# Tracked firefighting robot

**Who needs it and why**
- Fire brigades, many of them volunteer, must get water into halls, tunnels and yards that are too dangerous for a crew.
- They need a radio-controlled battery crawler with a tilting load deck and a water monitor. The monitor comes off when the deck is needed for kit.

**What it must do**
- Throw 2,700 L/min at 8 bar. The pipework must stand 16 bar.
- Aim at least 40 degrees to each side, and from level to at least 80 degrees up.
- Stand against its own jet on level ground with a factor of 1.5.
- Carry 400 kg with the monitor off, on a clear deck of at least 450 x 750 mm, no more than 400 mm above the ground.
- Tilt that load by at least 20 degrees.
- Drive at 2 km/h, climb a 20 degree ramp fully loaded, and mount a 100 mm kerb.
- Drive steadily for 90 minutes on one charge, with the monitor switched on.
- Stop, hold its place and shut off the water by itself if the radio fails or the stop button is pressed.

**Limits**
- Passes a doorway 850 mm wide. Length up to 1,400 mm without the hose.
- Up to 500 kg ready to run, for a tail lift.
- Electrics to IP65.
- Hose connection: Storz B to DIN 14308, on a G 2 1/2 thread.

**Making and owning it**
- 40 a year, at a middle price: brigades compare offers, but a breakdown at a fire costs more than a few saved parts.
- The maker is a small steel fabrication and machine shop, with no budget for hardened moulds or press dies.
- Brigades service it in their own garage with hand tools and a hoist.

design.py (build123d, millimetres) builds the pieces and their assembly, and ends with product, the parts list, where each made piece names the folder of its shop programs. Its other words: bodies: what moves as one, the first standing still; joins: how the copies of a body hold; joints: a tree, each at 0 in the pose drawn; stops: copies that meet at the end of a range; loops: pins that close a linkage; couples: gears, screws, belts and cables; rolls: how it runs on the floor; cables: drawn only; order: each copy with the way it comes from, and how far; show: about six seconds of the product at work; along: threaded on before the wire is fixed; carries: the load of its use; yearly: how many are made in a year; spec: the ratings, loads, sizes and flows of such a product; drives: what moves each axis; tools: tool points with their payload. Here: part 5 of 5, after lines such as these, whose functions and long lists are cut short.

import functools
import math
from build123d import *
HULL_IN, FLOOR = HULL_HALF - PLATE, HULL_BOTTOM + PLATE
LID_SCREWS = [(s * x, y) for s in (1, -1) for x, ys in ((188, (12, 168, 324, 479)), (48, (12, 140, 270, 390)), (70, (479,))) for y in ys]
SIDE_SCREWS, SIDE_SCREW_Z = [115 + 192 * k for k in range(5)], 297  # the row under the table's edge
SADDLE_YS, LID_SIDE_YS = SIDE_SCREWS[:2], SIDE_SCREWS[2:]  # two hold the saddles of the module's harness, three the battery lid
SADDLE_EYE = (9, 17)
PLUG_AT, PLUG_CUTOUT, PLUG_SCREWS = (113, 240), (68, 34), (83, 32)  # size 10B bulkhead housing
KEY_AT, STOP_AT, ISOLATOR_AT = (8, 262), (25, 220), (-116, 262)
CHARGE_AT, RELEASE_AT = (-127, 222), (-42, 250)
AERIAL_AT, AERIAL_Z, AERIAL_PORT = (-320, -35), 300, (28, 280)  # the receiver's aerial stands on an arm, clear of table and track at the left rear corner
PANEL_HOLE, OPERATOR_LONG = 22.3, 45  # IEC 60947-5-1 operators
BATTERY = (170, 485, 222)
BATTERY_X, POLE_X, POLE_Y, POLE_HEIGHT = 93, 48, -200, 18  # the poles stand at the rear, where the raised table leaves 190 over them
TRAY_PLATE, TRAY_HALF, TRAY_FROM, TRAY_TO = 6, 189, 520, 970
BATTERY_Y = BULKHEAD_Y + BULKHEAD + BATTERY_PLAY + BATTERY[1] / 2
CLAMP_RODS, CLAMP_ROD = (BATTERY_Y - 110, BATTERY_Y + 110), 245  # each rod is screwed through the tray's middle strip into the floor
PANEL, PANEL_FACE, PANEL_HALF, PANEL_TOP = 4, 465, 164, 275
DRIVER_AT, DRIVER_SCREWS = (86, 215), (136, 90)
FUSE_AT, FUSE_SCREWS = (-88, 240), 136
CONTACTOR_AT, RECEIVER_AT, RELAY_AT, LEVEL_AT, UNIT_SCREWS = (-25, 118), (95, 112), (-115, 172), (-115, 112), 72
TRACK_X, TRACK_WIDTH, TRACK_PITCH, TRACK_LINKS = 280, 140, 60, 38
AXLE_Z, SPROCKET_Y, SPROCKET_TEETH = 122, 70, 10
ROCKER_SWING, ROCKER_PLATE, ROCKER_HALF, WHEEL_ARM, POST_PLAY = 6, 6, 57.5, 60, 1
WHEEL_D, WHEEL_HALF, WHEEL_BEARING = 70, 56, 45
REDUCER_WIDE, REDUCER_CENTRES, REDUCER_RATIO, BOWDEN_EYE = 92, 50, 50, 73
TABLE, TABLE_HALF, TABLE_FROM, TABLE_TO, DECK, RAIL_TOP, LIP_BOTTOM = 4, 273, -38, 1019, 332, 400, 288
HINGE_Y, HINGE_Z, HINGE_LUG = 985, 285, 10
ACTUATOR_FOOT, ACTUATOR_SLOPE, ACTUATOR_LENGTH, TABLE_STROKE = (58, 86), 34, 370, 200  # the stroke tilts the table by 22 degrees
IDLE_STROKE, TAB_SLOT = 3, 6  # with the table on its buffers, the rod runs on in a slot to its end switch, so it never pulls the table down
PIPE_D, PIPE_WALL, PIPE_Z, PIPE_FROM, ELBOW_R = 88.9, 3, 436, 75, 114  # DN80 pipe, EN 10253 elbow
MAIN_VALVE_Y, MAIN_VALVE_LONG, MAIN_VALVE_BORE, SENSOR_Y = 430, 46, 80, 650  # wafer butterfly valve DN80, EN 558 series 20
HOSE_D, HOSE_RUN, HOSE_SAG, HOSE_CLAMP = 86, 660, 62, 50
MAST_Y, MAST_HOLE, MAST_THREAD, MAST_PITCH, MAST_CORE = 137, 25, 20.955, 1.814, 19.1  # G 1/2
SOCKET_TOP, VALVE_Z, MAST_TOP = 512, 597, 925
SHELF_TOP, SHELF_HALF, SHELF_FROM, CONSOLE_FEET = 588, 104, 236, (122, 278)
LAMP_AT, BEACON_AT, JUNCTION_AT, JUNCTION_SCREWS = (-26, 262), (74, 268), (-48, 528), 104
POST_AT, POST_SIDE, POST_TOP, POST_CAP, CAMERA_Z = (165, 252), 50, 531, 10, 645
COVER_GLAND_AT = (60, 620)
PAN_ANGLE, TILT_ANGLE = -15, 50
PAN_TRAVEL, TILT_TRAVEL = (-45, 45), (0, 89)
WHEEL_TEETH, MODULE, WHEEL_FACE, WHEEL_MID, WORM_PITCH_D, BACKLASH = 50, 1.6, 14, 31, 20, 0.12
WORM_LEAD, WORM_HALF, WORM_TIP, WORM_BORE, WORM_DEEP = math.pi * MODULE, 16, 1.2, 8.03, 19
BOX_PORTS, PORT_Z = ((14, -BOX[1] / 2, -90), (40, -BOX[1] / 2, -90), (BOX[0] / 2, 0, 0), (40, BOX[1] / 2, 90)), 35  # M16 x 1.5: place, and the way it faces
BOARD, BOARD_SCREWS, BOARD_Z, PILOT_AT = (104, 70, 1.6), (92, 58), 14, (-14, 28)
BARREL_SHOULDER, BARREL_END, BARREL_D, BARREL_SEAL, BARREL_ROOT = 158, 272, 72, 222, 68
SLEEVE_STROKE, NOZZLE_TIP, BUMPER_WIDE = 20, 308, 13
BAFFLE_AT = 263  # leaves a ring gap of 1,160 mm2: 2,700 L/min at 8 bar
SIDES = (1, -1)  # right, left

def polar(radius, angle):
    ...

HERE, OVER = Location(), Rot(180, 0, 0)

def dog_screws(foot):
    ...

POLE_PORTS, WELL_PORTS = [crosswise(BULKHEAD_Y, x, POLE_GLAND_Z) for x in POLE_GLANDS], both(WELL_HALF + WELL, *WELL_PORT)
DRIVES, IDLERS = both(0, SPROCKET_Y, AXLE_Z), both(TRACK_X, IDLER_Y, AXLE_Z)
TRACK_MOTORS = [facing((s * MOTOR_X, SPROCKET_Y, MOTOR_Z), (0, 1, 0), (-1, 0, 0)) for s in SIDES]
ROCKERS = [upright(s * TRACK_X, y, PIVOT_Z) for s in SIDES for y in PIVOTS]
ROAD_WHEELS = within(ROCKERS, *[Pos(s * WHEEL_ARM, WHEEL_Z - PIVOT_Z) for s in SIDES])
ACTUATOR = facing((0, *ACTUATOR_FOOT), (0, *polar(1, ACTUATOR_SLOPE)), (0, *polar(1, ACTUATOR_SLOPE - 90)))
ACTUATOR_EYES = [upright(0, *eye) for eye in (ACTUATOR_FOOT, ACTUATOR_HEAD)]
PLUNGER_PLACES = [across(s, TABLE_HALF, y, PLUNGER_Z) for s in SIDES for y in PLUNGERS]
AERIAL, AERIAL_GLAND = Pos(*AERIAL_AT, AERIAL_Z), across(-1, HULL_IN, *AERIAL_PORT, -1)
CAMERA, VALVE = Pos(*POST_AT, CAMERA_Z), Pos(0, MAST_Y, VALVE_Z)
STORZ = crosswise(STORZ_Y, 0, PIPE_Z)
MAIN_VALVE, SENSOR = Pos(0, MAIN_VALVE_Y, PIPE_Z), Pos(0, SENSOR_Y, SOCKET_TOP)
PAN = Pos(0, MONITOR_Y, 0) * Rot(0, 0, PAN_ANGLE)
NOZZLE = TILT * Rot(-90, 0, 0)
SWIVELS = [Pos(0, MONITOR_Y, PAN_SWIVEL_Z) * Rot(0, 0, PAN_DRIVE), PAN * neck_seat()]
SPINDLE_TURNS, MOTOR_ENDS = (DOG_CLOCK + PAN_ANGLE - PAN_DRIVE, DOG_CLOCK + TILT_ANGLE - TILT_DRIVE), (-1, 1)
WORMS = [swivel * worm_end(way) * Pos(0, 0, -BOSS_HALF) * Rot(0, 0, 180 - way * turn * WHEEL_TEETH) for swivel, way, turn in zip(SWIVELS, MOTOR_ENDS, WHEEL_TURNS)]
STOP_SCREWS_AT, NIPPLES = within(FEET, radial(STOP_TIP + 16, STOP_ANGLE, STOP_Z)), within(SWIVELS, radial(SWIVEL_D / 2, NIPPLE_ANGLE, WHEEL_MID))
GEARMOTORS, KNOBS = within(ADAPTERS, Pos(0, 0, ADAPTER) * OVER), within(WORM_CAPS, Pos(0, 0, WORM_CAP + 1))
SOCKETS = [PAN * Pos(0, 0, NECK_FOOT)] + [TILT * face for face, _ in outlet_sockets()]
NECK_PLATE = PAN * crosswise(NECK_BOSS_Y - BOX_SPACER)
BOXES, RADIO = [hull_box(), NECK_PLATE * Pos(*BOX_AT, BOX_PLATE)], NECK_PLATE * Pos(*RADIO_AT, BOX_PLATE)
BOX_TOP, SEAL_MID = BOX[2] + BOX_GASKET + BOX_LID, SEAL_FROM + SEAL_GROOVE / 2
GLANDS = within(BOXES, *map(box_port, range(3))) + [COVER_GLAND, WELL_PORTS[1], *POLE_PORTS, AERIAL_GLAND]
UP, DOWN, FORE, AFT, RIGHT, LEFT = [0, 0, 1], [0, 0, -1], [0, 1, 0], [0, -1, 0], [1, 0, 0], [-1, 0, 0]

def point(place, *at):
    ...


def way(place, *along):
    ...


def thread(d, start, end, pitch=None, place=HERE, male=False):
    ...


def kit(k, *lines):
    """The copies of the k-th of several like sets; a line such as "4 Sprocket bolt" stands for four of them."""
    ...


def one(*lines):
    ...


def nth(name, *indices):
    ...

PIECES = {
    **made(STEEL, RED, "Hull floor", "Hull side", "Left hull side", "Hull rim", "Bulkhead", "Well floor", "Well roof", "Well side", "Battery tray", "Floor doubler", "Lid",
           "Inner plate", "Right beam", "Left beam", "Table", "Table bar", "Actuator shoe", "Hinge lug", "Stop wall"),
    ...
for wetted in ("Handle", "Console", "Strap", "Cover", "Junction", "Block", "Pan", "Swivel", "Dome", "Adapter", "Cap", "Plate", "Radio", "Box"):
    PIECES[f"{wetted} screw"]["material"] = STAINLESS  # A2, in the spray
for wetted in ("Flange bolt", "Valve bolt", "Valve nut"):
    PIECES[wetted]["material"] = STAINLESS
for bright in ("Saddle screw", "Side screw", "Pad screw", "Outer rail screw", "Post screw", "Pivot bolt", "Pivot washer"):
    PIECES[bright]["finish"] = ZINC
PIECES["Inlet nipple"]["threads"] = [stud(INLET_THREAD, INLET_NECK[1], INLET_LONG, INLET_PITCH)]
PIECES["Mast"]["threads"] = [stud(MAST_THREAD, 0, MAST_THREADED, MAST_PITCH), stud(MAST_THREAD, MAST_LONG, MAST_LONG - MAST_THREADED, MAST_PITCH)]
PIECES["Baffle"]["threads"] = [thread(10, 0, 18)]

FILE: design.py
PIECES["Battery tray"]["threads"] = [thread(6, 0, TRAY_PLATE, place=Pos(0, y)) for y in CLAMP_RODS]

SIDE_NAMES, SWIVEL_NAMES = ("right", "left"), ("pan", "tilt")
HULL_SIDES, HOUSINGS, SHAFTS = one("Hull side", "Left hull side"), one("Pan housing", "Swivel housing"), one("Pan spindle", "Spindle")
ROCKER_NAMES = [f"{side} {end} rocker" for side in SIDE_NAMES for end in ("rear", "front")]


def rocker_plates(k):
    return kit(k // 2, "2 Front rocker plate" if k % 2 else "2 Rear rocker plate")


def swivel_case(k):
    return [HOUSINGS[k], *one(("5 Pan screw", "5 Swivel screw")[k])] + kit(
        k, "2 Swivel bearing outer", "Motor bearing outer", "Knob bearing outer", "Motor adapter", "Adapter plug", "4 Adapter screw", "Gearmotor", "4 Gearmotor screw", "Worm cap",
        "Worm seal", "4 Cap screw", "Stop screw", "Grease nipple", "Face seal")


def swivel_spindle(k):
    return [SHAFTS[k]] + kit(k, "Worm wheel", "2 Swivel bearing inner", "Spindle seal", "Socket seal", "4 Dog screw")


HULL_WELDMENT = one("Hull floor", "Hull rim", "Bulkhead", "Well floor", "Well roof", "2 Well side", "Actuator rest", "Aerial arm", "Battery tray", "Floor doubler", "2 Weld nut") + HULL_SIDES
TABLE_WELDMENT = one("Table", "Table bar", "2 Hinge lug", "Stop wall")
MODULE_WELDMENT = one("Module tray", "Rear deck", "Front wall", "2 Monitor leg", "Pipe flange", "Pipe elbow", "Valve pipe", "Relief socket", "Camera post", "Post cap") + kit(1, "Valve flange", "Mast socket")
INLET_WELDMENT = one("Feed pipe", "Valve flange", "Inlet nipple", "Mast socket")

BODIES = {
    "frame": HULL_WELDMENT,
    **{f"{side} sprocket": kit(k, "Reducer wheel", "Drive shaft", "2 Drive bearing inner", "Bearing spacer", "Reducer key", "Hub key", "Sprocket hub", "Sprocket", "4 Sprocket bolt",
                               "Hub seal", "End plate", "End bolt seal", "End bolt") for k, side in enumerate(SIDE_NAMES)},
    **{f"{side} rotor": kit(k, "Track rotor") for k, side in enumerate(SIDE_NAMES)},
    **{f"{side} idler": kit(k, "Idler", "2 Idler bearing outer") for k, side in enumerate(SIDE_NAMES)},
    **{name: kit(k, "Rocker hub", "2 Rocker bush", "2 Wheel axle", "4 Wheel bearing inner", "4 Wheel shim", "4 Axle screw") + rocker_plates(k) for k, name in enumerate(ROCKER_NAMES)},
    **{f"road wheel {k + 1}": kit(k, "Road wheel", "2 Wheel bearing outer") for k in range(8)},
    "actuator": one("Table actuator"),
    "actuator rod": one("Table actuator rod"),
    "table": TABLE_WELDMENT + MODULE_WELDMENT + INLET_WELDMENT + swivel_case(0) + kit(1, "Actuator shoe", "Actuator pin", "Pin clip") + nth("Cable gland", 6) + one(
        "Table tab", "4 Head screw", "Main valve", "4 Valve bolt", "4 Valve nut", "Pipe strap", "Strap liner", "2 Strap nut", "2 Strap screw", "Relief valve", "Pressure sensor",
        "2 Hinge bush", "4 Buffer", "2 Stop pad", "4 Pad screw", "8 Plunger nut", "4 Index plunger", "Right housing", "Left housing", "4 Housing end", "8 Handle nut", "10 Cover nut",
        "4 Handle", "8 Handle screw", "Top cover", "Front cover", "10 Cover screw", "Gland nut", "Console", "2 Console nut", "2 Console screw", "Junction box", "2 Junction nut",
        "2 Junction screw", "Camera light", "Work lamp",
        "Lamp lens", "Beacon", "Beacon lens", "2 Lamp nut", "Camera mount", "Thermal camera", "Socket block", "Umbilical plug", "2 Block screw", "Mast nipple", "Mast valve", "Mast",
        "Sprinkler", "Inlet coupling", "Hose coupling", "Hose", "Hose clamp", "Flange seal", "Monitor base", "4 Flange bolt"),
    "valve ball": one("Valve ball"),
    "valve disc": one("Main valve disc"),
    **{f"{name} worm": kit(k, "Worm", "Motor bearing inner", "Knob bearing inner", "Worm set screw", "Gearmotor shaft", "Motor key", "Override knob", "Knob set screw") for k, name in enumerate(SWIVEL_NAMES)},
    "turret": swivel_spindle(0) + swivel_case(1) + kit(1, "3 Cable gland") + one("Gooseneck", "Dome seal", "Dome cap", "4 Dome screw", "Gauge plug", "Heat sleeve",
        "2 Plate spacer", "Box plate", "2 Plate screw", "Radio unit", "2 Radio screw", "Aerial")
        + kit(1, "Control box", "4 Standoff", "Controller board", "4 Board screw", "Box gasket", "4 Box limiter", "Box lid", "4 Box screw", "Pilot light"),
    "nozzle": swivel_spindle(1) + kit(2, "Socket seal", "4 Dog screw") + one(
        "Outlet elbow", "Nozzle barrel", "Sleeve seal", "2 Guide ring", "Spider", "Baffle stem", "3 Stem nut", "Baffle", "Barrel collar", "2 Collar set screw", "Sleeve actuator", "Actuator wrap",
        "Actuator nut"),
    "sleeve": one("Pattern sleeve", "Nozzle bumper", "Sleeve collar", "Sleeve actuator rod") + kit(1, "2 Collar set screw", "Actuator nut"),
}


def joined(how, base, *others):
    return [[other, base, how] for other in others]


def paired(how, first, second):
    return [[a, b, how] for a, b in zip(first, second)]


def each(name, count, times=1):
    return [copy for copy in one(f"{count} {name}") for _ in range(times)]


JOINS = [  # steel is MAG welded, the stainless pipework TIG welded; where the two meet, the filler is 309L
    *joined("weld", "Hull floor-1", *HULL_SIDES, *one("Hull rim", "Bulkhead", "Well floor", "Well roof", "2 Well side", "Battery tray", "Floor doubler")),
    *joined("weld", "Hull rim-1", *HULL_SIDES, *one("Bulkhead", "Well floor", "Well roof", "2 Well side")), *joined("weld", "Bulkhead-1", *HULL_SIDES),
    *joined("weld", "Well floor-1", *one("2 Well side", "Actuator rest")), *joined("weld", "Well roof-1", *one("2 Well side")), *joined("weld", "Left hull side-1", "Aerial arm-1"),
    *paired("weld", one("Floor tab", "Table tab"), each("Actuator shoe", 2)), *paired("weld", each("Guide rail", 4), each("Guide plate", 2, 2)),
    *joined("glue", "Battery tray-1", *one("2 Battery tape")), *paired("press", each("Pole cover", 3), each("Battery", 2, 2)), *joined("clamp", "Battery-2", "Pole fuse-1"),
    *joined("snap", "Hull floor-1", "Drain valve-1"), *paired("weld", each("Weld nut", 2), HULL_SIDES),
    *joined("weld", "Table-1", *one("Table bar", "2 Hinge lug", "Stop wall")), *joined("glue", "Table-1", *one("4 Buffer")),
    *joined("weld", "Module tray-1", *one("Rear deck", "Front wall", "2 Monitor leg")), *joined("weld", "Pipe flange-1", *one("2 Monitor leg", "Pipe elbow")),
    *joined("weld", "Front wall-1", *one("2 Monitor leg")), *joined("press", "Rear deck-1", *one("2 Console nut", "2 Strap nut")), *joined("press", "Console-1", *one("2 Junction nut")),
    *joined("weld", "Feed pipe-1", *one("Valve flange", "Inlet nipple", "Mast socket")), *joined("glue", "Pipe strap-1", "Strap liner-1"), *joined("weld", "Camera post-1", "Rear deck-1", "Post cap-1"),
    *joined("weld", "Valve pipe-1", "Pipe elbow-1", "Relief socket-1", *kit(1, "Valve flange", "Mast socket")),
    *joined("weld", "Right housing-1", *kit(0, "2 Housing end")), *joined("weld", "Left housing-1", *kit(1, "2 Housing end")),
    *joined("press", "Module tray-1", *nth("Handle nut", 0, 4)), *joined("press", "Right housing-1", *nth("Handle nut", 1, 2, 3), *kit(0, "5 Cover nut")),
    *joined("press", "Left housing-1", *nth("Handle nut", 5, 6, 7), *kit(1, "5 Cover nut")),
    *paired("press", each("Hinge bush", 2), each("Hinge lug", 2)), *paired("press", each("Rocker bush", 8), each("Rocker hub", 4, 2)),
    *paired("press", each("Wheel bearing outer", 16), each("Road wheel", 8, 2)), *paired("press", each("Wheel bearing inner", 16), each("Wheel axle", 8, 2)),
    *paired("press", each("Idler bearing outer", 4), each("Idler", 2, 2)), *paired("press", each("Idler bearing inner", 4), each("Idler axle", 2, 2)),
    *paired("press", each("Drive bearing inner", 4), each("Drive shaft", 2, 2)), *paired("press", each("Shaft seal", 2), each("Bearing housing", 2)),
    *paired("press", each("Swivel bearing inner", 4), [name for name in SHAFTS for _ in range(2)]), *paired("press", each("Motor bearing inner", 2), each("Worm", 2)),
    *paired("press", each("Knob bearing inner", 2), each("Worm", 2)), *joined("snap", "Pattern sleeve-1", "Nozzle bumper-1"),
    *paired("snap", each("Pin clip", 2), each("Actuator pin", 2)), *joined("glue", "Gearmotor-2", "Heat sleeve-1"), *joined("glue", "Sleeve actuator-1", "Actuator wrap-1"),
    *paired("press", each("Worm wheel", 2), SHAFTS), *paired("press", each("Worm seal", 2), each("Worm cap", 2)),
    *joined("clamp", "Hose-1", "Hose clamp-1", "Hose coupling-1"),
]


def hinge(name, on, moves, place, axis, **more):
    return {"name": name, "type": "hinge", "on": on, "moves": moves, "at": point(place), "axis": axis, **more}


# The jet pushes back with 225 N for each bar. The robot's weight holds 1,920 N m about the sprockets, and 1,450 facing up 22 degrees. The hull's inclinometer gives the slope, and its
# difference from the turret's gives the table's angle. The relief valve caps a surge at 9.3 bar, and while the water is on, the monitor controller keeps the nozzle so high that this can't
# tip the robot: at any angle on level ground (a level jet would take 10 bar), 17 degrees over the raised table there, and 33 over a level table facing up 22 degrees. It also throttles
# the main valve, so that the weight holds 1.5 times the jet's moment: to 6.2 bar at those angles, and to 8 from 13 degrees higher, or 16 with the monitor turned aside. It starts with a
# limit of 3.4 bar, for wet smooth floors, which the operator raises only on rough ground. Without supply this valve and the mast's shut by themselves, in 10 s.
PAN_RANGE, TILT_RANGE = [angle - PAN_ANGLE for angle in PAN_TRAVEL], [angle - TILT_ANGLE for angle in TILT_TRAVEL]

JOINTS = [
    *[hinge(f"{side} track", "frame", f"{side} sprocket", DRIVES[k] * Pos(0, 0, TRACK_X), LEFT) for k, side in enumerate(SIDE_NAMES)],
    *[hinge(f"{side} rotor", "frame", f"{side} rotor", TRACK_MOTORS[k] * Pos(0, 0, 90), FORE) for k, side in enumerate(SIDE_NAMES)],
    *[hinge(f"{side} idler", "frame", f"{side} idler", IDLERS[k], LEFT) for k, side in enumerate(SIDE_NAMES)],
    # the ground, through the track, sets each rocker between the stops of its fork
    *[hinge(name, "frame", name, ROCKERS[k], RIGHT, range=[-ROCKER_SWING, ROCKER_SWING], holds_by="load") for k, name in enumerate(ROCKER_NAMES)],
    *[hinge(f"road wheel {k + 1}", ROCKER_NAMES[k // 2], f"road wheel {k + 1}", ROAD_WHEELS[k], LEFT) for k in range(8)],
    hinge("table tilt", "frame", "table", Pos(0, HINGE_Y, HINGE_Z), LEFT),
    hinge("actuator swing", "frame", "actuator", ACTUATOR, RIGHT),
    {"name": "table lift", "type": "slide", "on": "actuator", "moves": "actuator rod", "at": point(ACTUATOR, 0, 0, 300), "axis": way(ACTUATOR), "range": [0, TABLE_STROKE - IDLE_STROKE]},
    hinge("main valve", "table", "valve disc", MAIN_VALVE, RIGHT, range=[0, 90]),
    hinge("mast valve", "table", "valve ball", VALVE, AFT, range=[0, 90]),
    hinge("pan", "table", "turret", SWIVELS[0] * Pos(0, 0, WHEEL_MID), UP, range=PAN_RANGE),
    hinge("tilt", "turret", "nozzle", SWIVELS[1] * Pos(0, 0, WHEEL_MID), way(SWIVELS[1]), range=TILT_RANGE),
    *[hinge(f"{name} worm", on, f"{name} worm", WORMS[k], way(WORMS[k])) for k, (name, on) in enumerate(zip(SWIVEL_NAMES, ("table", "turret")))],
    {"name": "spray pattern", "type": "slide", "on": "nozzle", "moves": "sleeve", "at": point(NOZZLE, 0, 0, BARREL_SEAL), "axis": way(NOZZLE), "range": [-SLEEVE_STROKE, 0]},
]

COUPLES = [
    *[{"follows": f"{side} rotor", "drive": f"{side} track", "ratio": REDUCER_RATIO, "between": kit(k, "Track rotor", "Reducer wheel"), "unit": True} for k, side in enumerate(SIDE_NAMES)],
    *[{"follows": f"{side} idler", "drive": f"{side} track", "between": kit(k, "Idler", "Sprocket"), "belt": f"Track-{k + 1}"} for k, side in enumerate(SIDE_NAMES)],
    *[{"follows": f"{name} worm", "drive": name, "ratio": -MOTOR_ENDS[k] * WHEEL_TEETH, "between": kit(k, "Worm", "Worm wheel")} for k, name in enumerate(SWIVEL_NAMES)],
]

# Tracks: 1.7 N m x 50 x 0.92 at 26 A, and three times that at 80 A; 2 km/h. A turn on the spot on asphalt takes 115 N m a side as drawn, and 205 with the carrier's full load
# (740 kg); 26 degrees of slope then take 170 N m and 2 x 57 A. These are for a minute or two: the driver guards the motors by I2t. With its brakes released, the robot can be towed.
# Pan and tilt: 5 N m x 50 x 0.28, and 75 at the bridge's 3 A.
DRIVEN = [
    *[{"joint": f"{side} track", "by": kit(k, "Track motor", "Track rotor"), "rated": 78, "peak": 235, "speed": 333, "brake": True} for k, side in enumerate(SIDE_NAMES)],
    {"joint": "table lift", "by": one("Table actuator", "Table actuator rod"), "rated": 8000, "peak": 8000, "speed": 3.5},
    *[{"joint": name, "by": kit(k, "Gearmotor", "Gearmotor shaft"), "rated": 70, "peak": 75, "speed": 7.2} for k, name in enumerate(SWIVEL_NAMES)],
    {"joint": "spray pattern", "by": one("Sleeve actuator", "Sleeve actuator rod"), "rated": 500, "peak": 500, "speed": 5},
    {"joint": "main valve", "by": one("Main valve", "Main valve disc"), "rated": 50, "peak": 50, "speed": 9},
    {"joint": "mast valve", "by": one("Mast valve", "Valve ball"), "rated": 5, "peak": 5, "speed": 9},
]


# ---- order of assembly. Hull, table, module frame and housings are welded and coated before anything is fitted to them; here their pieces stand where the weldment is first needed


def put(names, toward=UP, travel=60, **more):
    return {"put": names, "from": toward, "travel": travel, **more}


def by_way(names, *moves):
    return {"put": names, "path": [list(move) for move in moves]}


def first(names):
    return {"put": names}


def apiece(names, ways, travel=60):
    return [put([name], toward, travel) for name, toward in zip(names, ways)]


def group(name, steps, toward=UP, travel=60, path=None, **more):
    return [{"group": name, "steps": steps}, by_way([f"@{name}"], *path) if path else put([f"@{name}"], toward, travel, **more)]


def back(toward):
    return [-v for v in toward]


def bearing(name, k):
    return kit(k, f"{name} bearing inner", f"{name} bearing outer")


def controller_steps(k, out):
    return [first(kit(k, "Control box")), *apiece(kit(k, "3 Cable gland"), map(way, GLANDS[3 * k:])), put(kit(k, "4 Standoff"), out), put(kit(k, "Controller board"), out),
            put(kit(k, "4 Board screw"), out), put(kit(k, "Box gasket"), out), put(kit(k, "4 Box limiter"), out), put(kit(k, "Box lid"), out), put(kit(k, "Pilot light"), out)]


def rocker_steps(k):
    steps = [first(kit(k, "Rocker hub")), *apiece(kit(k, "2 Rocker bush"), (RIGHT, LEFT)), put(rocker_plates(k)[1:], LEFT)]
    for w in (2 * k, 2 * k + 1):
        steps += group(f"road wheel {w + 1}", [first(kit(w, "Wheel axle")), put(bearing("Wheel", 2 * w), RIGHT), put(kit(w, "Road wheel"), LEFT, 130), put(bearing("Wheel", 2 * w + 1), LEFT),
                                               *apiece(kit(w, "2 Wheel shim"), (RIGHT, LEFT), 10)], RIGHT)
        steps += [put(nth("Axle screw", 2 * w + 1), LEFT)]
    return steps + [put(rocker_plates(k)[:1], RIGHT), put(nth("Axle screw", 4 * k, 4 * k + 2), RIGHT)]


def guide_steps(k, out):
    return [first(kit(k, "Guide plate")), *apiece(kit(k, "2 Guide rail"), (back(out), out)),
            *group(f"tensioner {k + 1}", [first(kit(k, "Tension screw")), put(kit(k, "Tension nut"), AFT)], FORE, 50)]


def track_frame_steps(k):
    side, out, inward = SIDE_NAMES[k], (RIGHT, LEFT)[k], (LEFT, RIGHT)[k]
    return [
        put(kit(k, "Inner plate"), out), put(kit(k, "2 Frame post", "2 Rocker pin"), out),
        *[by_way(kit(k, line), (60 * inward[0], 0, 0), (0, 0, 260)) for line in ("4 Frame bolt seal", "4 Frame bolt")],
        *group(f"{side} guide", guide_steps(k, out), out), by_way(kit(k, "4 Inner rail screw"), (50 * inward[0], 0, 0), (0, 0, 220)),
        *group(f"{side} gearmotor", [first(kit(k, "Reducer case", "Reducer wheel", "Track motor", "Track rotor", "Track brake"))], path=[[0, 0, 5], [20 * inward[0], 0, 0], [0, 12, 0], [0, 0, 300]]),
        *group(f"{side} drive", [first(kit(k, "Drive shaft")), put(bearing("Drive", 2 * k), out, 110), put(kit(k, "Bearing spacer"), out, 100), put(kit(k, "Bearing housing"), out, 110),
                                 put(bearing("Drive", 2 * k + 1), out, 80), by_way(kit(k, "Hub key"), (0, 5, 0), (60 * out[0], 0, 0)), put(kit(k, "Shaft seal"), out),
                                 put(kit(k, "Housing seal"), inward, 110), put(kit(k, "Reducer key"), FORE, 20)], out, 120),
        put(kit(k, "4 Reducer screw seal"), out), put(kit(k, "4 Reducer screw"), out), put(kit(k, "Sprocket hub"), out),
        put(kit(k, "Hub seal"), out), put(kit(k, "End plate"), out), put(kit(k, "End bolt seal"), out), put(kit(k, "End bolt"), out),
        put(kit(k, "Sprocket"), out), put(kit(k, "4 Sprocket bolt"), out),
        *[step for r in (2 * k, 2 * k + 1) for step in group(ROCKER_NAMES[r], rocker_steps(r), out, 160)],
        *group(f"{side} idler", [first(kit(k, "Idler axle")), put(bearing("Idler", 2 * k), out), put(kit(k, "Idler"), inward, 90), put(bearing("Idler", 2 * k + 1), inward),
                                 *apiece(kit(k, "2 Idler spacer"), (inward, out)), *apiece(kit(k, "2 Axle block"), (inward, out)), put(kit(k, "Idler yoke"), AFT),
                                 put(kit(k, "4 Yoke screw"), AFT)], FORE, 160),
        put(kit(k, "Track"), out, 170),  # levered over the sprocket with the idler drawn back, and tensioned when the beam is on
        *group(f"{side} beam", [first([f"{side.title()} beam-1"]), put(kit(k, "Top slide")),
                                put(kit(k, "Slide bracket"), inward), put(kit(k, "2 Top slide sleeve")), put(kit(k, "2 Top slide screw")),
                                put(kit(k, "Lower slide"), out), put(kit(k, "2 Lower slide sleeve"), out), put(kit(k, "2 Lower slide screw"), out)], out),
        put(kit(k, "2 Pivot washer"), out), put(kit(k, "2 Pivot bolt", "2 Post screw", "4 Outer rail screw"), out),
    ]


def swivel_steps(k):
    axis, motor = way(SWIVELS[k]), way(WORMS[k])
    return [
        first([HOUSINGS[k]]),
        *group(f"{SWIVEL_NAMES[k]} spindle", [first([SHAFTS[k]]), put(kit(k, "Worm wheel"), axis, 70),
                                              put(bearing("Swivel", 2 * k), back(axis)), put(bearing("Swivel", 2 * k + 1), axis),
                                              put(kit(k, "Spindle seal"), back(axis), 20)], back(axis), 120),
        put(kit(k, "Stop screw"), way(STOP_SCREWS_AT[k]), 25), put(kit(k, "Grease nipple"), way(NIPPLES[k]), 15), put(kit(k, "Face seal"), axis, 40),
        *group(f"{SWIVEL_NAMES[k]} drive", [first(kit(k, "Gearmotor", "Gearmotor shaft")), put(kit(k, "Motor key"), way(WORMS[k], -1, 0, 0), 30),
                                            put(kit(k, "Motor adapter"), back(motor)), put(kit(k, "4 Gearmotor screw"), back(motor)),
                                            *group(f"{SWIVEL_NAMES[k]} worm", [first(kit(k, "Worm")), put(bearing("Motor", k), motor)], back(motor)),
                                            *apiece(kit(k, "Worm set screw", "Adapter plug"), [way(WORMS[k], 1, 0, 0)] * 2)], motor, 130, lead=WORM_LEAD, at=point(WORMS[k])),
        put(kit(k, "4 Adapter screw"), motor, 160), put(bearing("Knob", k), back(motor)),
        *group(f"{SWIVEL_NAMES[k]} cap", [first(kit(k, "Worm cap")), put(kit(k, "Worm seal"), back(motor))], back(motor)), put(kit(k, "4 Cap screw"), back(motor)),
        put(kit(k, "Override knob"), back(motor)), put(kit(k, "Knob set screw"), way(KNOBS[k], 1, 0, 0), 20),
    ]


JET, ACROSS, BEHIND = way(NOZZLE), way(PAN, 1, 0, 0), way(NECK_PLATE)
DOG_WAYS = [[way(at) for at in dog_screws(foot)] for foot in SOCKETS]
NOZZLE_STEPS = [
    first(one("Nozzle barrel")), put(one("Barrel collar"), JET, 180), put(one("Sleeve seal"), JET), {"put": one("2 Guide ring"), "in_place": "wound"},
    *apiece(kit(0, "2 Collar set screw"), (ACROSS, back(ACROSS)), 20),
    put(one("Sleeve actuator", "Sleeve actuator rod"), JET), put(nth("Actuator nut", 0), back(JET), 20),
    put(one("Actuator wrap"), JET, 160),  # wound on
    *group("sleeve", [first(one("Pattern sleeve")), put(one("Nozzle bumper"), JET), put(one("Sleeve collar"), back(JET), 90), *apiece(kit(1, "2 Collar set screw"), (back(ACROSS), ACROSS), 20)], JET, 130),
    put(nth("Actuator nut", 1), JET, 14),
]
NECK_STEPS = [
    first(one("Gooseneck")), *[put(one(line), UP, 25) for line in ("Dome seal", "Dome cap", "4 Dome screw", "Gauge plug")], put(kit(0, "Socket seal"), DOWN, 35),
    *group("tilt swivel", swivel_steps(1), ACROSS), put(one("5 Swivel screw"), ACROSS, 80),
    put(one("Heat sleeve"), way(WORMS[1]), 140),  # wound on
    *group("outlet", [first(one("Outlet elbow")), put(kit(1, "Socket seal"), back(ACROSS), 35)], ACROSS), *apiece(kit(1, "4 Dog screw"), DOG_WAYS[1], 20),
    *group("stem", [first(one("Baffle stem")), put(nth("Stem nut", 1), back(JET)), put(one("Spider"), back(JET)), put(nth("Stem nut", 0), back(JET)), put(nth("Stem nut", 2), JET)], JET),
    put(kit(2, "Socket seal"), JET, 200), *group("nozzle", NOZZLE_STEPS, JET, 210), *apiece(kit(2, "4 Dog screw"), DOG_WAYS[2], 20), put(one("Baffle"), JET),
]
MODULE_STEPS = [
    first(one("Module tray")), *group("rear deck", [first(one("Rear deck")), put(one("2 Console nut", "2 Strap nut"), DOWN, 10)], UP, 140), put(one("Front wall"), UP, 140), put(one("2 Monitor leg")),
    *group("riser", [first(one("Valve pipe")), put(one("Pipe elbow"), FORE), put(one("Pipe flange")), put(nth("Valve flange", 1), AFT), put(nth("Mast socket", 1)),
                     put(one("Relief socket"), LEFT)], UP, 220),
    # the valve stands against the riser; the loose inlet comes up to it from the rear, and the bolts squeeze its liner to 46. With the strap off, the inlet draws back to free it
    by_way(one("Main valve", "Main valve disc"), (0, -4, 0), (0, 0, 180)), put(one("Pressure sensor")),
    *group("inlet", [first(one("Feed pipe")), put(one("Valve flange"), FORE), put(one("Inlet nipple"), AFT), put(one("Mast socket"))], path=[[0, -8, 0], [0, 0, 180]]),
    by_way(nth("Valve bolt", 1), (0, 105, 0), (0, 0, -10), (135, 0, 0), (0, 0, 200)), by_way(nth("Valve bolt", 2), (0, 105, 0), (0, 0, 200)),
    by_way(nth("Valve bolt", 0, 3), (0, 105, 0), (20, 0, 0), (0, 0, 200)),
    *[by_way(nth("Valve nut", *holes), (0, -30, 0), (aside, 0, 0), (0, 0, 200)) for holes, aside in (((0, 3), 20), ((1, 2), -20))],
    *group("strap", [first(one("Pipe strap")), put(one("Strap liner"), DOWN)]), put(one("2 Strap screw"), UP, 20), by_way(one("Relief valve"), (-22, 0, 0), (0, 0, 200)),
    put(one("Camera post")), put(one("Post cap")), *[by_way(nth("Handle nut", k), (x, 0, 0), (0, 60, 0), (0, 0, 60)) for k, x in ((0, -10), (4, 10))],
    *[step for k, side in enumerate(SIDE_NAMES) for step in group(f"{side} housing", [
        first([f"{side.title()} housing-1"]), *apiece(kit(k, "2 Housing end"), (AFT, FORE)), put(nth("Handle nut", *range(4 * k + 1, 4 * k + 4)), (LEFT, RIGHT)[k], 10),
        put(kit(k, "5 Cover nut"), DOWN, 10)])],
    *[put(kit(k, line), out) for k, out in enumerate((RIGHT, LEFT)) for line in ("2 Handle", "4 Handle screw")],
    put(one("Flange seal")), put(one("Monitor base")), put(one("4 Flange bolt"), UP, 90),
    *group("top cover", [first(one("Top cover")), put(nth("Cable gland", 6)), put(one("Gland nut"), DOWN)], UP, 60), put(one("Front cover"), UP, 200), put(one("10 Cover screw")),
    *group("pan swivel", swivel_steps(0)), put(one("5 Pan screw"), UP, 100), *group("gooseneck", NECK_STEPS), *apiece(kit(0, "4 Dog screw"), DOG_WAYS[0], 14),
    put(one("2 Plate spacer"), BEHIND), put(one("Box plate"), BEHIND), put(one("2 Plate screw"), BEHIND), put(one("Radio unit"), BEHIND), put(one("2 Radio screw"), BEHIND),
    *group("monitor controller", controller_steps(1, BEHIND) + [put(one("Aerial"))], BEHIND), put(kit(1, "4 Box screw"), BEHIND),
    put(one("Socket block", "Umbilical plug"), AFT), by_way(one("2 Block screw"), (-35, 0, 0), (0, 0, 150)),
    *group("console", [first(one("Console")), put(one("2 Junction nut"), FORE, 10)], path=[[0, -4, 0], [0, 0, 150]]), put(one("2 Console screw"), UP, 20),
    put(one("Work lamp", "Lamp lens")), put(one("Beacon", "Beacon lens")), put(one("2 Lamp nut"), DOWN, 20), by_way(one("Junction box"), (0, -80, 0), (0, 0, 200)), put(one("2 Junction screw"), AFT),
    put(one("Camera mount")), put(one("Thermal camera", "Camera light")),
    put(one("Mast nipple")), put(one("Mast valve", "Valve ball")), put(one("Mast")), put(one("Sprinkler")),
]
ACTUATOR_STEPS = [
    first(one("Table actuator", "Table actuator rod")),
    *[step for k, (tab, toward) in enumerate((("Floor tab-1", DOWN), ("Table tab-1", UP))) for step in (
        *group(f"shoe {k + 1}", [first(kit(k, "Actuator shoe")), put([tab], back(toward))], toward), put(kit(k, "Actuator pin"), RIGHT), put(kit(k, "Pin clip"), FORE, 15))],
]
ORDER = [
    first(one("Hull floor")), put(one("Battery tray", "Floor doubler")), put(one("Bulkhead"), UP, 260),
    *group("well", [first(one("Well side")), put(one("Well floor", "Well roof"), LEFT), put(one("Actuator rest"), LEFT), put(nth("Well side", 1), LEFT)], UP, 260),
    *apiece(HULL_SIDES, (RIGHT, LEFT)), *apiece(one("2 Weld nut"), (LEFT, RIGHT)), put(one("Aerial arm"), LEFT), put(one("Hull rim")), put(one("Drain valve")),
    *track_frame_steps(0), *track_frame_steps(1),
    *group("electrics", [first(one("Electrics panel")), put(one("Motor driver", "Main fuse", "Contactor", "Receiver", "Stop relay", "Inclinometer"), AFT), put(one("14 Unit screw"), AFT)], UP, 260),
    put(one("4 Panel screw"), UP, 20),
    put(one("Key switch", "Stop button", "Brake release"), AFT), by_way(one("2 Panel nut"), (0, 42, 0), (0, 0, 15), (70, 0, 0), (0, 0, 100)),
    put(one("Charging socket", "Socket cover"), AFT), by_way(nth("Panel nut", 2), (0, 42, 0), (0, 0, 120)), by_way(nth("Panel nut", 3), (0, 42, 0), (-40, 0, 0), (0, 0, 100)),
    by_way(nth("Cable gland", 10), (30, 0, 0), (0, 10, 0), (0, 0, 60)), put(one("Stub aerial")), put(nth("Gland nut", 2), DOWN, 20),
    by_way(one("Isolator"), (0, 35, 0), (0, 0, 80)), put(one("Isolator lever"), AFT),
    put(one("Bulkhead socket", "Plug hood"), AFT), put(one("4 Socket screw"), AFT), by_way(one("2 Cable saddle"), (-25, 0, 0), (0, 0, 60)), put(one("2 Saddle screw"), RIGHT),
    put(one("Pressure vent"), LEFT, 20), by_way(nth("Cable gland", 7), (-36, 0, 0), (0, 0, 60)), put(nth("Gland nut", 1, 3), RIGHT, 20),
    by_way(one("Controller shelf"), (20, 0, 0), (0, 0, 90)), put(one("2 Shelf screw seal"), LEFT), put(one("2 Shelf screw"), LEFT),
    *group("hull controller", controller_steps(0, UP) + [put(one("Port plug"), LEFT)], path=[[4, 0, 0], [0, 0, 90]]), put(kit(0, "4 Box screw")),
    put(one("2 Battery tape"), UP, 20), by_way(one("2 Battery"), (0, 0, 12), (0, 19, 13), (0, 0, 260)), put(one("2 Clamp rod"), UP, 260), put(one("Battery clamp")), put(one("2 Clamp nut")),
    *[by_way(nth("Cable gland", k), (0, -35, 0), (inward, 0, 0), (0, 0, 60)) for k, inward in ((8, 30), (9, -30))], put(one("3 Pole cover", "Pole fuse")),
    *group("actuator", ACTUATOR_STEPS, path=[[0, 0, 10], [0, *[round(v, 1) for v in polar(340, 50)]]]), put(one("4 Foot screw"), DOWN, 20),
    put(one("Lid gasket")), put(one(f"{len(LID_SCREWS)} Lid limiter")), put(one("Lid", "Battery lid")), put(one(f"{len(LID_SCREWS)} Lid screw")),
    *group("table", [first(one("Table")), put(one("Table bar", "2 Hinge lug"), DOWN), put(one("Stop wall")), put(one("4 Buffer"), DOWN),
                     *apiece(one("2 Hinge bush"), (LEFT, RIGHT)), put(one("2 Stop pad"), FORE), put(one("4 Pad screw"), AFT)], UP, 80),
    *apiece(one("2 Hinge screw"), (RIGHT, LEFT)), put(one("4 Head screw")),  # to hoist the batteries out, these six screws come out from outside, and the table lifts off
    *[put(kit(k, "3 Side screw"), out, 20) for k, out in enumerate((RIGHT, LEFT))],
    *group("module", MODULE_STEPS, UP, 160),
    *[by_way(nth("Plunger nut", *nuts), (0, 0, 38), (out, 0, 0)) for nuts, out in (((1, 3), 80), ((5, 7), -80))],
    *[step for k in range(4) for step in group(f"plunger {k + 1}", [first(kit(k, "Index plunger")), put(nth("Plunger nut", 2 * k), back(way(PLUNGER_PLACES[k])))], way(PLUNGER_PLACES[k]))],
    put(one("Inlet coupling", "Hose coupling"), AFT), *group("hose", [first(one("Hose")), put(one("Hose clamp"), FORE)], AFT),
]


def lead(d, finish, *stations):
    """A cable through stations (body, x, y, z); a fifth entry gives its direction there, else it runs on smoothly."""
    spots = [Vector(*station[1:4]) for station in stations]
    runs = [(b - a).normalized() for a, b in zip(spots, spots[1:])]
    ways = [Vector(*station[4]) if len(station) > 4 else a + b for station, a, b in zip(stations, runs[:1] + runs, runs + runs[-1:])]
    return {"d": d, "finish": finish, "through": [[station[0], [round(v, 1) for v in spot], [round(v, 3) for v in toward.normalized()]] for station, spot, toward in zip(stations, spots, ways)]}


def on(body, *stations, frame=HERE):
    return [(body, *point(frame, *station[:3]), *[way(frame, *toward) for toward in station[3:]]) for station in stations]


def out_of(body, gland, *inside, aside=0, above=0):
    """From a plug on a controller's board, by stations in its box, through one of the box's glands."""
    return on(body, *inside, frame=BOXES[gland // 3]) + on(body, (aside, above, -10, UP), (aside, above, 21, UP), frame=GLANDS[gland])


SUPPLY_PLUG, BUS_PLUGS, PILOT_PLUG, OUTPUT_PLUG = (-26, 29, 21, RIGHT), ((-45, 4, 30), (-45, -14, 30)), (-30, -28, 24), (4, 29, 30)
FROM_SUPPLY = SUPPLY_PLUG, (-10, 24, 26)
MOTOR_PLUGS, ENCODER_PLUGS = [(45, y, 28) for y in (17, 1, -15)], [(x, -28, 24) for x in (-16, -2)]
# The leads that cross the pan joint lie in loose loops on the cover: 490 to the pan motor and 370 to the cover's gland, where the ends of travel take 350 and 230.
TO_PAN_MOTOR = (on("turret", (-96, 682, 612)) + on("table", (-116, 610, 599), (-168, 596, 599), (-196, 670, 599), (-232, 790, 612), (-232, 850, 634))
                + on("table", (0, 0, -131, UP), frame=GEARMOTORS[0]))
TO_TILT_MOTOR = on("turret", (34, -100, 750), (10, -80, 840), (-62, -80, 872), (-93, -110, 910, (0, 0.3, 1)), frame=PAN)
RED_LEAD, BLACK_LEAD, FOIL = "red rubber", "black rubber", "aluminium"
POLE_Z, POLES_Y = FLOOR + BATTERY[2] + 11, BATTERY_Y + POLE_Y
STUD_Y, STUD_Z, STUD_XS = PANEL_FACE - 42, DRIVER_AT[1] - 42, [DRIVER_AT[0] + x for x in range(-45, 46, 18)]  # plus, minus, and two for each motor
BAR_Z, BAR_XS = FUSE_AT[1] - 12, [FUSE_AT[0] + x for x in range(-44, 45, 22)]  # key switch, charger, negative bar, in, out
RELEASE_X, RELEASE_Z = RELEASE_AT


def through_bulkhead(k):
    return on("frame", (0, 0, -8, UP), (0, 0, 21, UP), frame=POLE_PORTS[k])


def to_bulkhead_socket(aside, above):
    """Along the right side, through both saddles."""
    return on("frame", (150, 365, 277), *[(HULL_IN - SADDLE_EYE[0], y, SIDE_SCREW_Z - SADDLE_EYE[1], AFT) for y in (SADDLE_YS[1] + 7, SADDLE_YS[0] - 7)],
              (140, 58, 254), (PLUG_AT[0], 14, PLUG_AT[1], AFT), frame=Pos(aside, 0, above))


def to_brake(k, *stations):
    return on("frame", *stations) + on("frame", (0, BOWDEN_EYE, 274, UP), frame=TRACK_MOTORS[k])


# Supply: two 12 V 160 Ah batteries in series give 24 V; a 250 A fuse on the plus pole, then the isolator on the rear face, then the breaker block. All returns meet on its negative bar;
# the hull carries no current. Nothing that sparks lies in the battery room. A tripped breaker resets when the isolator is opened. From the block:
#   24 V 40 A, 6 mm2: charging socket, 30 A. With flat batteries or a blown pole fuse, the charger raises the table. Its plug opens the socket's pilot contact, which a pair of 0.5 mm2 joins
#     to the driver's inhibit input: while that loop is open, both track channels are off and the brakes stay shut.
#   24 V 3 A, 1 mm2: key switch. It feeds the receiver and the stop chain: stop button, the brake release's contact (open while the knob is out, so the robot can't drive without brakes),
#     the receiver's safety relay (open on radio loss), and then side by side the contactor's coil (0.3 A), the stop relay's coil (0.1 A) and the driver's enable input.
#   24 V 150 A, leads of 25 mm2, by the contactor: motor driver, and nothing else. It feeds each track motor (26 A, 80 A peak) by two leads of 10 mm2, and the table actuator
#     (4 A, end switches inside) by a pair of 1.5 mm2. What the motors give back downhill can't reach the brakes or the two water valves, which hang on the stop relay:
#   24 V 5 A, 1.5 mm2, by its first pole: hull controller. Two of its bridges release the brakes (0.8 A each, pairs of 0.75 mm2); one bus plug feeds the hull's inclinometer, and CAN runs
#     on from there to the driver and the receiver.
#   24 V 15 A, 2.5 mm2, by its second pole and the 16 A contacts of the umbilical: junction box, 11 A, and 12 at the bridges' limits. Five cores of 0.75 mm2 run beside this pair: CAN from the hull
#     controller's other bus plug, and to its output plug the switched returns of lamp, beacon and camera. In the umbilical itself these five are 0.34 mm2.
# From the junction box, with CAN:
#   24 V 10 A, 1.5 mm2: monitor controller, 7.6 A at most. Its bridges feed the pan and tilt motors (2.8 A, limited to 3 A) and the sleeve actuator (1 A, limited to 1.2 A, end switches
#     inside), and report each current. The radio module, with the turret's inclinometer, hangs on its bus plug; a 50 ohm coaxial lead joins it to the whip aerial on the controller's box.
#   24 V 5 A, 1 mm2: main valve (2 A), mast valve (0.5 A, and none while it is shut) and pressure sensor.
#   24 V 3 A, 0.75 mm2: lamp (1.1 A), beacon (0.4 A) and camera (0.3 A).
# On each controller, a 3 A fuse guards the plugs of bus, outputs and pilot light, and a regulator gives 5 V 1 A to its processor and the motors' SSI encoders (supply, clock and data),
# whose four cores run beside the motor leads.
CABLES = [
    # batteries, isolator, breaker block, contactor, driver and motors
    lead(10, RED_LEAD, *on("frame", (31, POLES_Y, POLE_Z), (-31, POLES_Y, POLE_Z))),
    lead(10, RED_LEAD, *on("frame", (-157, POLES_Y + 42, POLE_Z, (-1, -1, 0))), *through_bulkhead(0),
         *on("frame", (-183, 370, 258), (-182, 270, 223), (-168, 130, 223), (ISOLATOR_AT[0] - 13, 62, ISOLATOR_AT[1]))),
    lead(10, RED_LEAD, *on("frame", (ISOLATOR_AT[0] + 13, 62, ISOLATOR_AT[1]), (-70, 130, 228), (-60, 270, 222), (BAR_XS[3], PANEL_FACE - 44, BAR_Z, FORE))),
    lead(10, RED_LEAD, *on("frame", (BAR_XS[4], STUD_Y + 1, BAR_Z - 4), (CONTACTOR_AT[0] - 13, STUD_Y + 1, CONTACTOR_AT[1] + 4))),
    lead(10, RED_LEAD, *on("frame", (CONTACTOR_AT[0] + 16, STUD_Y + 1, CONTACTOR_AT[1] + 3), (STUD_XS[0] - 3, STUD_Y + 2, STUD_Z - 3))),
    lead(10, BLACK_LEAD, *on("frame", (154, POLES_Y - 5, POLE_Z, (1, -0.5, 0))), *through_bulkhead(1), *on("frame", (154, 404, 272), (80, 374, 212), (STUD_XS[1], STUD_Y, STUD_Z, FORE))),
    lead(7, BLACK_LEAD, *on("frame", (STUD_XS[1], STUD_Y, STUD_Z), (10, 395, 172), (-62, 395, 188), (BAR_XS[2], PANEL_FACE - 44, BAR_Z))),
    lead(10, BLACK_LEAD, *on("frame", (CHARGE_AT[0], OPERATOR_LONG, CHARGE_AT[1], FORE), (-104, 130, 216), (-84, 270, 218), (BAR_XS[1], PANEL_FACE - 34, BAR_Z, FORE))),
    lead(4, BLACK_LEAD, *on("frame", (CHARGE_AT[0] + 10, 35, CHARGE_AT[1], RIGHT), (-90, 62, 206), (-70, 150, 186), (-50, 300, 196), (-40, 402, 212), (-14, 438, 214), (25, 452, 222, RIGHT))),
    lead(7, RED_LEAD, *on("frame", (STUD_XS[4], STUD_Y - 2, STUD_Z, (-0.5, -0.6, 1)), (88, 402, 212), (70, 366, 242), (88, 322, 246), (129, 312, 226, (1, 0, -0.5)))),
    lead(7, BLACK_LEAD, *on("frame", (STUD_XS[5], STUD_Y - 2, STUD_Z, (-0.3, -0.5, 1)), (110, 404, 228), (92, 375, 252), (96, 340, 246), (129, 328, 226, (1, 0, -0.5)))),
    *[lead(7, colour, *on("frame", (x, STUD_Y, STUD_Z, AFT), (x - 45, y + 40, 160), (-50, y + 10, 172), (-129, y, 226, LEFT)))
      for colour, x, y in ((RED_LEAD, STUD_XS[2], 328), (BLACK_LEAD, STUD_XS[3], 312))],
    lead(6, BLACK_LEAD, *on("frame", (25, 444, 250, LEFT), (-14, 415, 248), (-50, 388, 244), (-56, 228, 256), (-86, 181, 276)), *on("frame", (0, 0, 21, DOWN), (0, 0, -6, DOWN), frame=WELL_PORTS[1]),
         *on("actuator", (-56, -4, 200), (-46, 0, 155, DOWN), frame=ACTUATOR)),
    # the stop chain
    lead(5, RED_LEAD, *on("frame", (BAR_XS[0], PANEL_FACE - 34, BAR_Z, AFT), (-86, 312, 240), (-72, 215, 240), (-66, 110, 280), (-25, 85, 288), (KEY_AT[0], OPERATOR_LONG, KEY_AT[1], AFT))),
    lead(4, RED_LEAD, *on("frame", (KEY_AT[0] + 10, 35, KEY_AT[1], RIGHT), (58, 35, 245), (STOP_AT[0] + 10, 35, STOP_AT[1], LEFT))),
    lead(4, RED_LEAD, *on("frame", (STOP_AT[0] - 10, 35, STOP_AT[1], LEFT), (RELEASE_X + 10, 35, RELEASE_Z, LEFT))),
    lead(5, RED_LEAD, *on("frame", (RELEASE_X, 35, RELEASE_Z - 10, DOWN), (-60, 60, 190), (-62, 180, 100), (10, 310, 90), (RECEIVER_AT[0], PANEL_FACE - 30, 105, FORE))),
    lead(4, RED_LEAD, *on("frame", (RECEIVER_AT[0] - 29, 444, 98), (CONTACTOR_AT[0] + 27, 444, 98))),
    lead(4, RED_LEAD, *on("frame", (CONTACTOR_AT[0] - 27, 444, 136, LEFT), (RELAY_AT[0] + 27, 444, 154, LEFT))),
    lead(5, BLACK_LEAD, *on("frame", (RECEIVER_AT[0], 450, 162), (RECEIVER_AT[0], 450, 142))),
    lead(5, BLACK_LEAD, *on("frame", (80, PANEL_FACE - 30, 122, AFT), (10, 330, 108), (-72, 220, 112), (-80, 90, 220), (-88, 50, 285), (-140, 34, 292)),
         *on("frame", (0, 0, 21, DOWN), (0, 0, -6, DOWN), frame=AERIAL_GLAND), *on("frame", (-260, 8, 282), (-308, -28, 268), (*AERIAL_AT, AERIAL_Z - 12, UP))),
    # the stop relay's two poles, the hull controller and the module's harness
    *[lead(d, RED_LEAD, *on("frame", (RELAY_AT[0] + x, 447, FUSE_AT[1] - 28), (RELAY_AT[0] + x, 447, RELAY_AT[1] + 25))) for d, x in ((6, -13), (8, 13))],
    lead(6, BLACK_LEAD, *out_of("frame", 0, *FROM_SUPPLY, (10, -2, 34)), *on("frame", (-46, 228, 266), (-68, 326, 196), (-78, 387, 204), (RELAY_AT[0] + 16, PANEL_FACE - 36, 188, FORE))),
    lead(8, BLACK_LEAD, *on("frame", (RELAY_AT[0] + 27, 447, 186, RIGHT), (-20, 440, 192), (20, 414, 217), (72, 392, 255)), *to_bulkhead_socket(0, -2.8)),
    *[lead(4, BLACK_LEAD, *out_of("frame", 1, *inside, above=side), *on("frame", (-47, 264, 276), (-54, 383, 280), (-21, 415, 282), (50, 408, 282), frame=Pos(0, 0, side)), *to_bulkhead_socket(side, 3.8))
      for inside, side in (((BUS_PLUGS[1], (-15, -12, 39), (26, -14, 37)), -2.1), ((OUTPUT_PLUG, (22, 14, 39), (40, -10, 39)), 2.1))],
    lead(4, BLACK_LEAD, *out_of("frame", 2, (*MOTOR_PLUGS[0], (0.1, -1, 0.6)), aside=2.2, above=1.3),
         *on("frame", (-120, 370, 292), (-30, 420, 296), (80, 412, 298), (160, 390, 262), (168, 396, 211, DOWN))),
    lead(4, BLACK_LEAD, *out_of("frame", 2, (*MOTOR_PLUGS[1], (0.6, -0.4, 1)), aside=-2.2, above=1.3), *on("frame", (-122, 365, 268), (-130, 396, 211, DOWN))),
    lead(4, BLACK_LEAD, *out_of("frame", 2, BUS_PLUGS[0], (-15, 2, 40), (30, 0, 33), above=-2.6), *on("frame", (-98, 350, 250), (-94, 400, 170), (LEVEL_AT[0] + 12, PANEL_FACE - 22, LEVEL_AT[1], FORE))),
    lead(4, BLACK_LEAD, *on("frame", (LEVEL_AT[0] + 27, 452, 126, RIGHT), (-58, 454, 150), (-10, 452, 160), (25, 446, 180, RIGHT))),
    # two Bowden cables pull the brakes' hand levers: each sheath ends in its stop, and the wire runs on to the lever
    lead(5, BLACK_LEAD, *to_brake(0, (RELEASE_X + 3, OPERATOR_LONG, RELEASE_Z, FORE), (-48, 130, 215), (-46, 222, 130), (20, 262, 118), (85, 262, 190), (138, 288, 242))),
    lead(5, BLACK_LEAD, *to_brake(1, (RELEASE_X - 3, OPERATOR_LONG, RELEASE_Z, FORE), (-70, 120, 245), (-80, 242, 228), (-125, 300, 242))),
    *[lead(2, "stainless steel", *on("frame", (0, BOWDEN_EYE, 274), (0, BOWDEN_EYE, 315.5), frame=motor)) for motor in TRACK_MOTORS],
    lead(30, FOIL, *on("frame", (PLUG_AT[0], -76, PLUG_AT[1], (-0.8, -1, 0)), (66, -112, 252), (48, -116, 305)),
         *on("table", (66, -84, 385), (98, 11, 440), (112, 111, 478), (124, 209, 502, (0, 1, 0.2)))),
    lead(9, BLACK_LEAD, *on("table", (116, 244, 545, LEFT), (60, 258, 538), (-3, 272, 528, LEFT))),
    lead(5, BLACK_LEAD, *on("table", (-93, 278, 550, LEFT), (-124, 282, 588), (-98, 304, 632), (-66, 281, 650, AFT))),
    lead(4, BLACK_LEAD, *on("table", (-3, 268, 552, RIGHT), (50, 268, 548), (*BEACON_AT, SHELF_TOP - 16, UP))),
    lead(5, BLACK_LEAD, *on("table", (-93, 266, 508, LEFT), (-118, 236, 520), (-80, 150, 560), (-28, MAST_Y - 58, VALVE_Z - 10, RIGHT))),
    lead(8, RED_LEAD, *on("table", (-3, 290, 505, RIGHT), (60, 292, 496), (135, 294, 474), (178, 296, 510), (180, 296, 590), (180, 294, CAMERA_Z, UP))),
    lead(5, BLACK_LEAD, *on("table", (-170, 400, PIPE_Z + 60, UP), (-140, 385, 540), (-75, 350, 534), (JUNCTION_AT[0] - 6.5, 304, JUNCTION_AT[1], AFT))),
    lead(4, BLACK_LEAD, *on("table", (0, SENSOR_Y, SOCKET_TOP + 57, UP), (0, 630, 584, AFT), (-10, 550, 565), (-35, 400, 540), (JUNCTION_AT[0] + 6, 304, JUNCTION_AT[1], AFT))),
    lead(8, BLACK_LEAD, *out_of("turret", 4, *FROM_SUPPLY, (10, 10, 37), (34, -10, 37)), *on("turret", (-66, 674, 612)),
         *on("table", (-66, 605, 599), (-35, 545, 599), (22, 535, 612), (54, 582, 650), (*COVER_GLAND_AT, 615, DOWN), (*COVER_GLAND_AT, 584, DOWN), (40, 570, 535), (-40, 400, 528), (JUNCTION_AT[0], 304, JUNCTION_AT[1], AFT))),
    lead(6, BLACK_LEAD, *out_of("turret", 3, MOTOR_PLUGS[0], (24, -6, 38)), *TO_PAN_MOTOR),
    lead(2, BLACK_LEAD, *out_of("turret", 3, ENCODER_PLUGS[0], (0, -22, 33)), *TO_PAN_MOTOR),
    lead(3, BLACK_LEAD, *out_of("turret", 5, BUS_PLUGS[1], (-15, -10, 39), (30, -4, 38), aside=-3.3), *on("turret", (28, -98, 750), (14, -84, 795), (-14, -80, 803, LEFT), frame=PAN)),
    lead(2, BLACK_LEAD, *out_of("turret", 5, (BOX_PORTS[3][0], BOX_PORTS[3][1] - 6, PORT_Z, AFT), (42, 16, 38), above=3.3),
         *on("turret", (32, -108, 748), (18, -90, 802), (-14, -84, 811, LEFT), frame=PAN)),
    lead(3, BLACK_LEAD, *out_of("turret", 5, MOTOR_PLUGS[1]), *TO_TILT_MOTOR),
    lead(2, BLACK_LEAD, *out_of("turret", 5, ENCODER_PLUGS[1], (24, -16, 34)), *TO_TILT_MOTOR),
    lead(20, FOIL, *on("turret", (-93, -110, 910, (0, -0.1, 1)), (-93, -104, 985), (-93, -78, 1040, (0, 1, 0.9)), frame=PAN)),
    lead(3, BLACK_LEAD, *out_of("turret", 5, MOTOR_PLUGS[2], aside=3.3), *on("turret", (42, -98, 745), (50, -76, 810), (54, -58, 848, (0.1, 0.6, 1)), frame=PAN)),
    lead(18, FOIL, *on("turret", (54, -58, 848, (0.1, 0.6, 1)), (60, -30, 905), frame=PAN), *on("nozzle", (62, 29, 936), (58, 129, 945), (14, 222, 968, (-0.7, 1, 0.4)), frame=PAN)),
    *[lead(2, colour, *on(body, PILOT_PLUG, (-27, 0, 34), (*PILOT_AT, BOX_TOP - 10), frame=box * Pos(aside, 0, 0)))
      for body, box in zip(("frame", "turret"), BOXES) for colour, aside in ((RED_LEAD, -1.25), (BLACK_LEAD, 1.25))],
]

HOSE_MOUTH = point(STORZ, 0, 1 - HOSE_SAG, HOSE_RUN - 8)
DRIVE_ON = {"roll": TRACK_PITCH * SPROCKET_TEETH, "right track": 360, "left track": 360, **{f"road wheel {k + 1}": round(360 * TRACK_PITCH * SPROCKET_TEETH / (math.pi * WHEEL_D)) for k in range(8)}}

product = {
    "name": "Tracked firefighting robot",
    "yearly": 40,
    "pieces": PIECES,
    "bodies": BODIES,
    "joins": JOINS,
    "joints": JOINTS,
    "stops": [{"joint": name, "at": s * ROCKER_SWING, "between": [rocker_plates(k)[0], f"Frame post-{k + 1}"]} for k, name in enumerate(ROCKER_NAMES) for s in SIDES]
    + [{"joint": SWIVEL_NAMES[k], "at": end, "between": [SHAFTS[k], f"Stop screw-{k + 1}"]} for k, travel in enumerate((PAN_RANGE, TILT_RANGE)) for end in travel],
    "loops": [{"between": ["actuator rod", "table"], "at": point(ACTUATOR_EYES[1]), "axis": RIGHT}],
    "couples": COUPLES,
    "drives": DRIVEN,
    "tools": [{"on": "Table-1", "at": [0, (TABLE_FROM + TABLE_TO) / 2, DECK], "payload_kg": 400}],
    "rolls": {"along": FORE, "wheels": []},
    "cables": CABLES,
    "order": ORDER,
    "show": [
        {"move": DRIVE_ON, "seconds": 2},
        {"light": True, "move": {"pan": 50, "tilt": -35, "main valve": 65}, "seconds": 1.5},
        {"move": {"pan": -25, "spray pattern": -SLEEVE_STROKE, "mast valve": 90}, "seconds": 1.5},
        {"move": {"table lift": 100, "tilt": 20, "spray pattern": 0, "main valve": 90}, "seconds": 1.5},
        {"move": {"table lift": 0, "pan": 0, "tilt": 0, "main valve": 0, "mast valve": 0}, "seconds": 1.5},
    ],
    "carries": [{"on": ["Table-1"], "newtons": 3920}],
    "spec": {
        "grams": 400000,
        "volts": 24,
        "watts": 1200,
        "ip": 65,  # of the drive bay, the controllers and the monitor, at any table angle; the well and the battery room are open to the air, and drained
        "loads": [{"on": "Nozzle barrel-1", "newtons": 1800, "way": back(JET), "at": point(NOZZLE, 0, 0, BARREL_END)}, {"in": "Feed pipe-1", "bar": 16}],
        "flows": [
            {"of": "water", "bar": 8, "in": HOSE_MOUTH, "out": point(NOZZLE, 0, 32, BAFFLE_AT + 16), "open": {"main valve": 90}, "shut": {"main valve": 0}},
            {"of": "water", "bar": 8, "in": HOSE_MOUTH, "out": [0, MAST_Y, MAST_TOP + 42], "open": {"mast valve": 90}, "shut": {"mast valve": 0}, "bore": 6},
        ],
    },
}
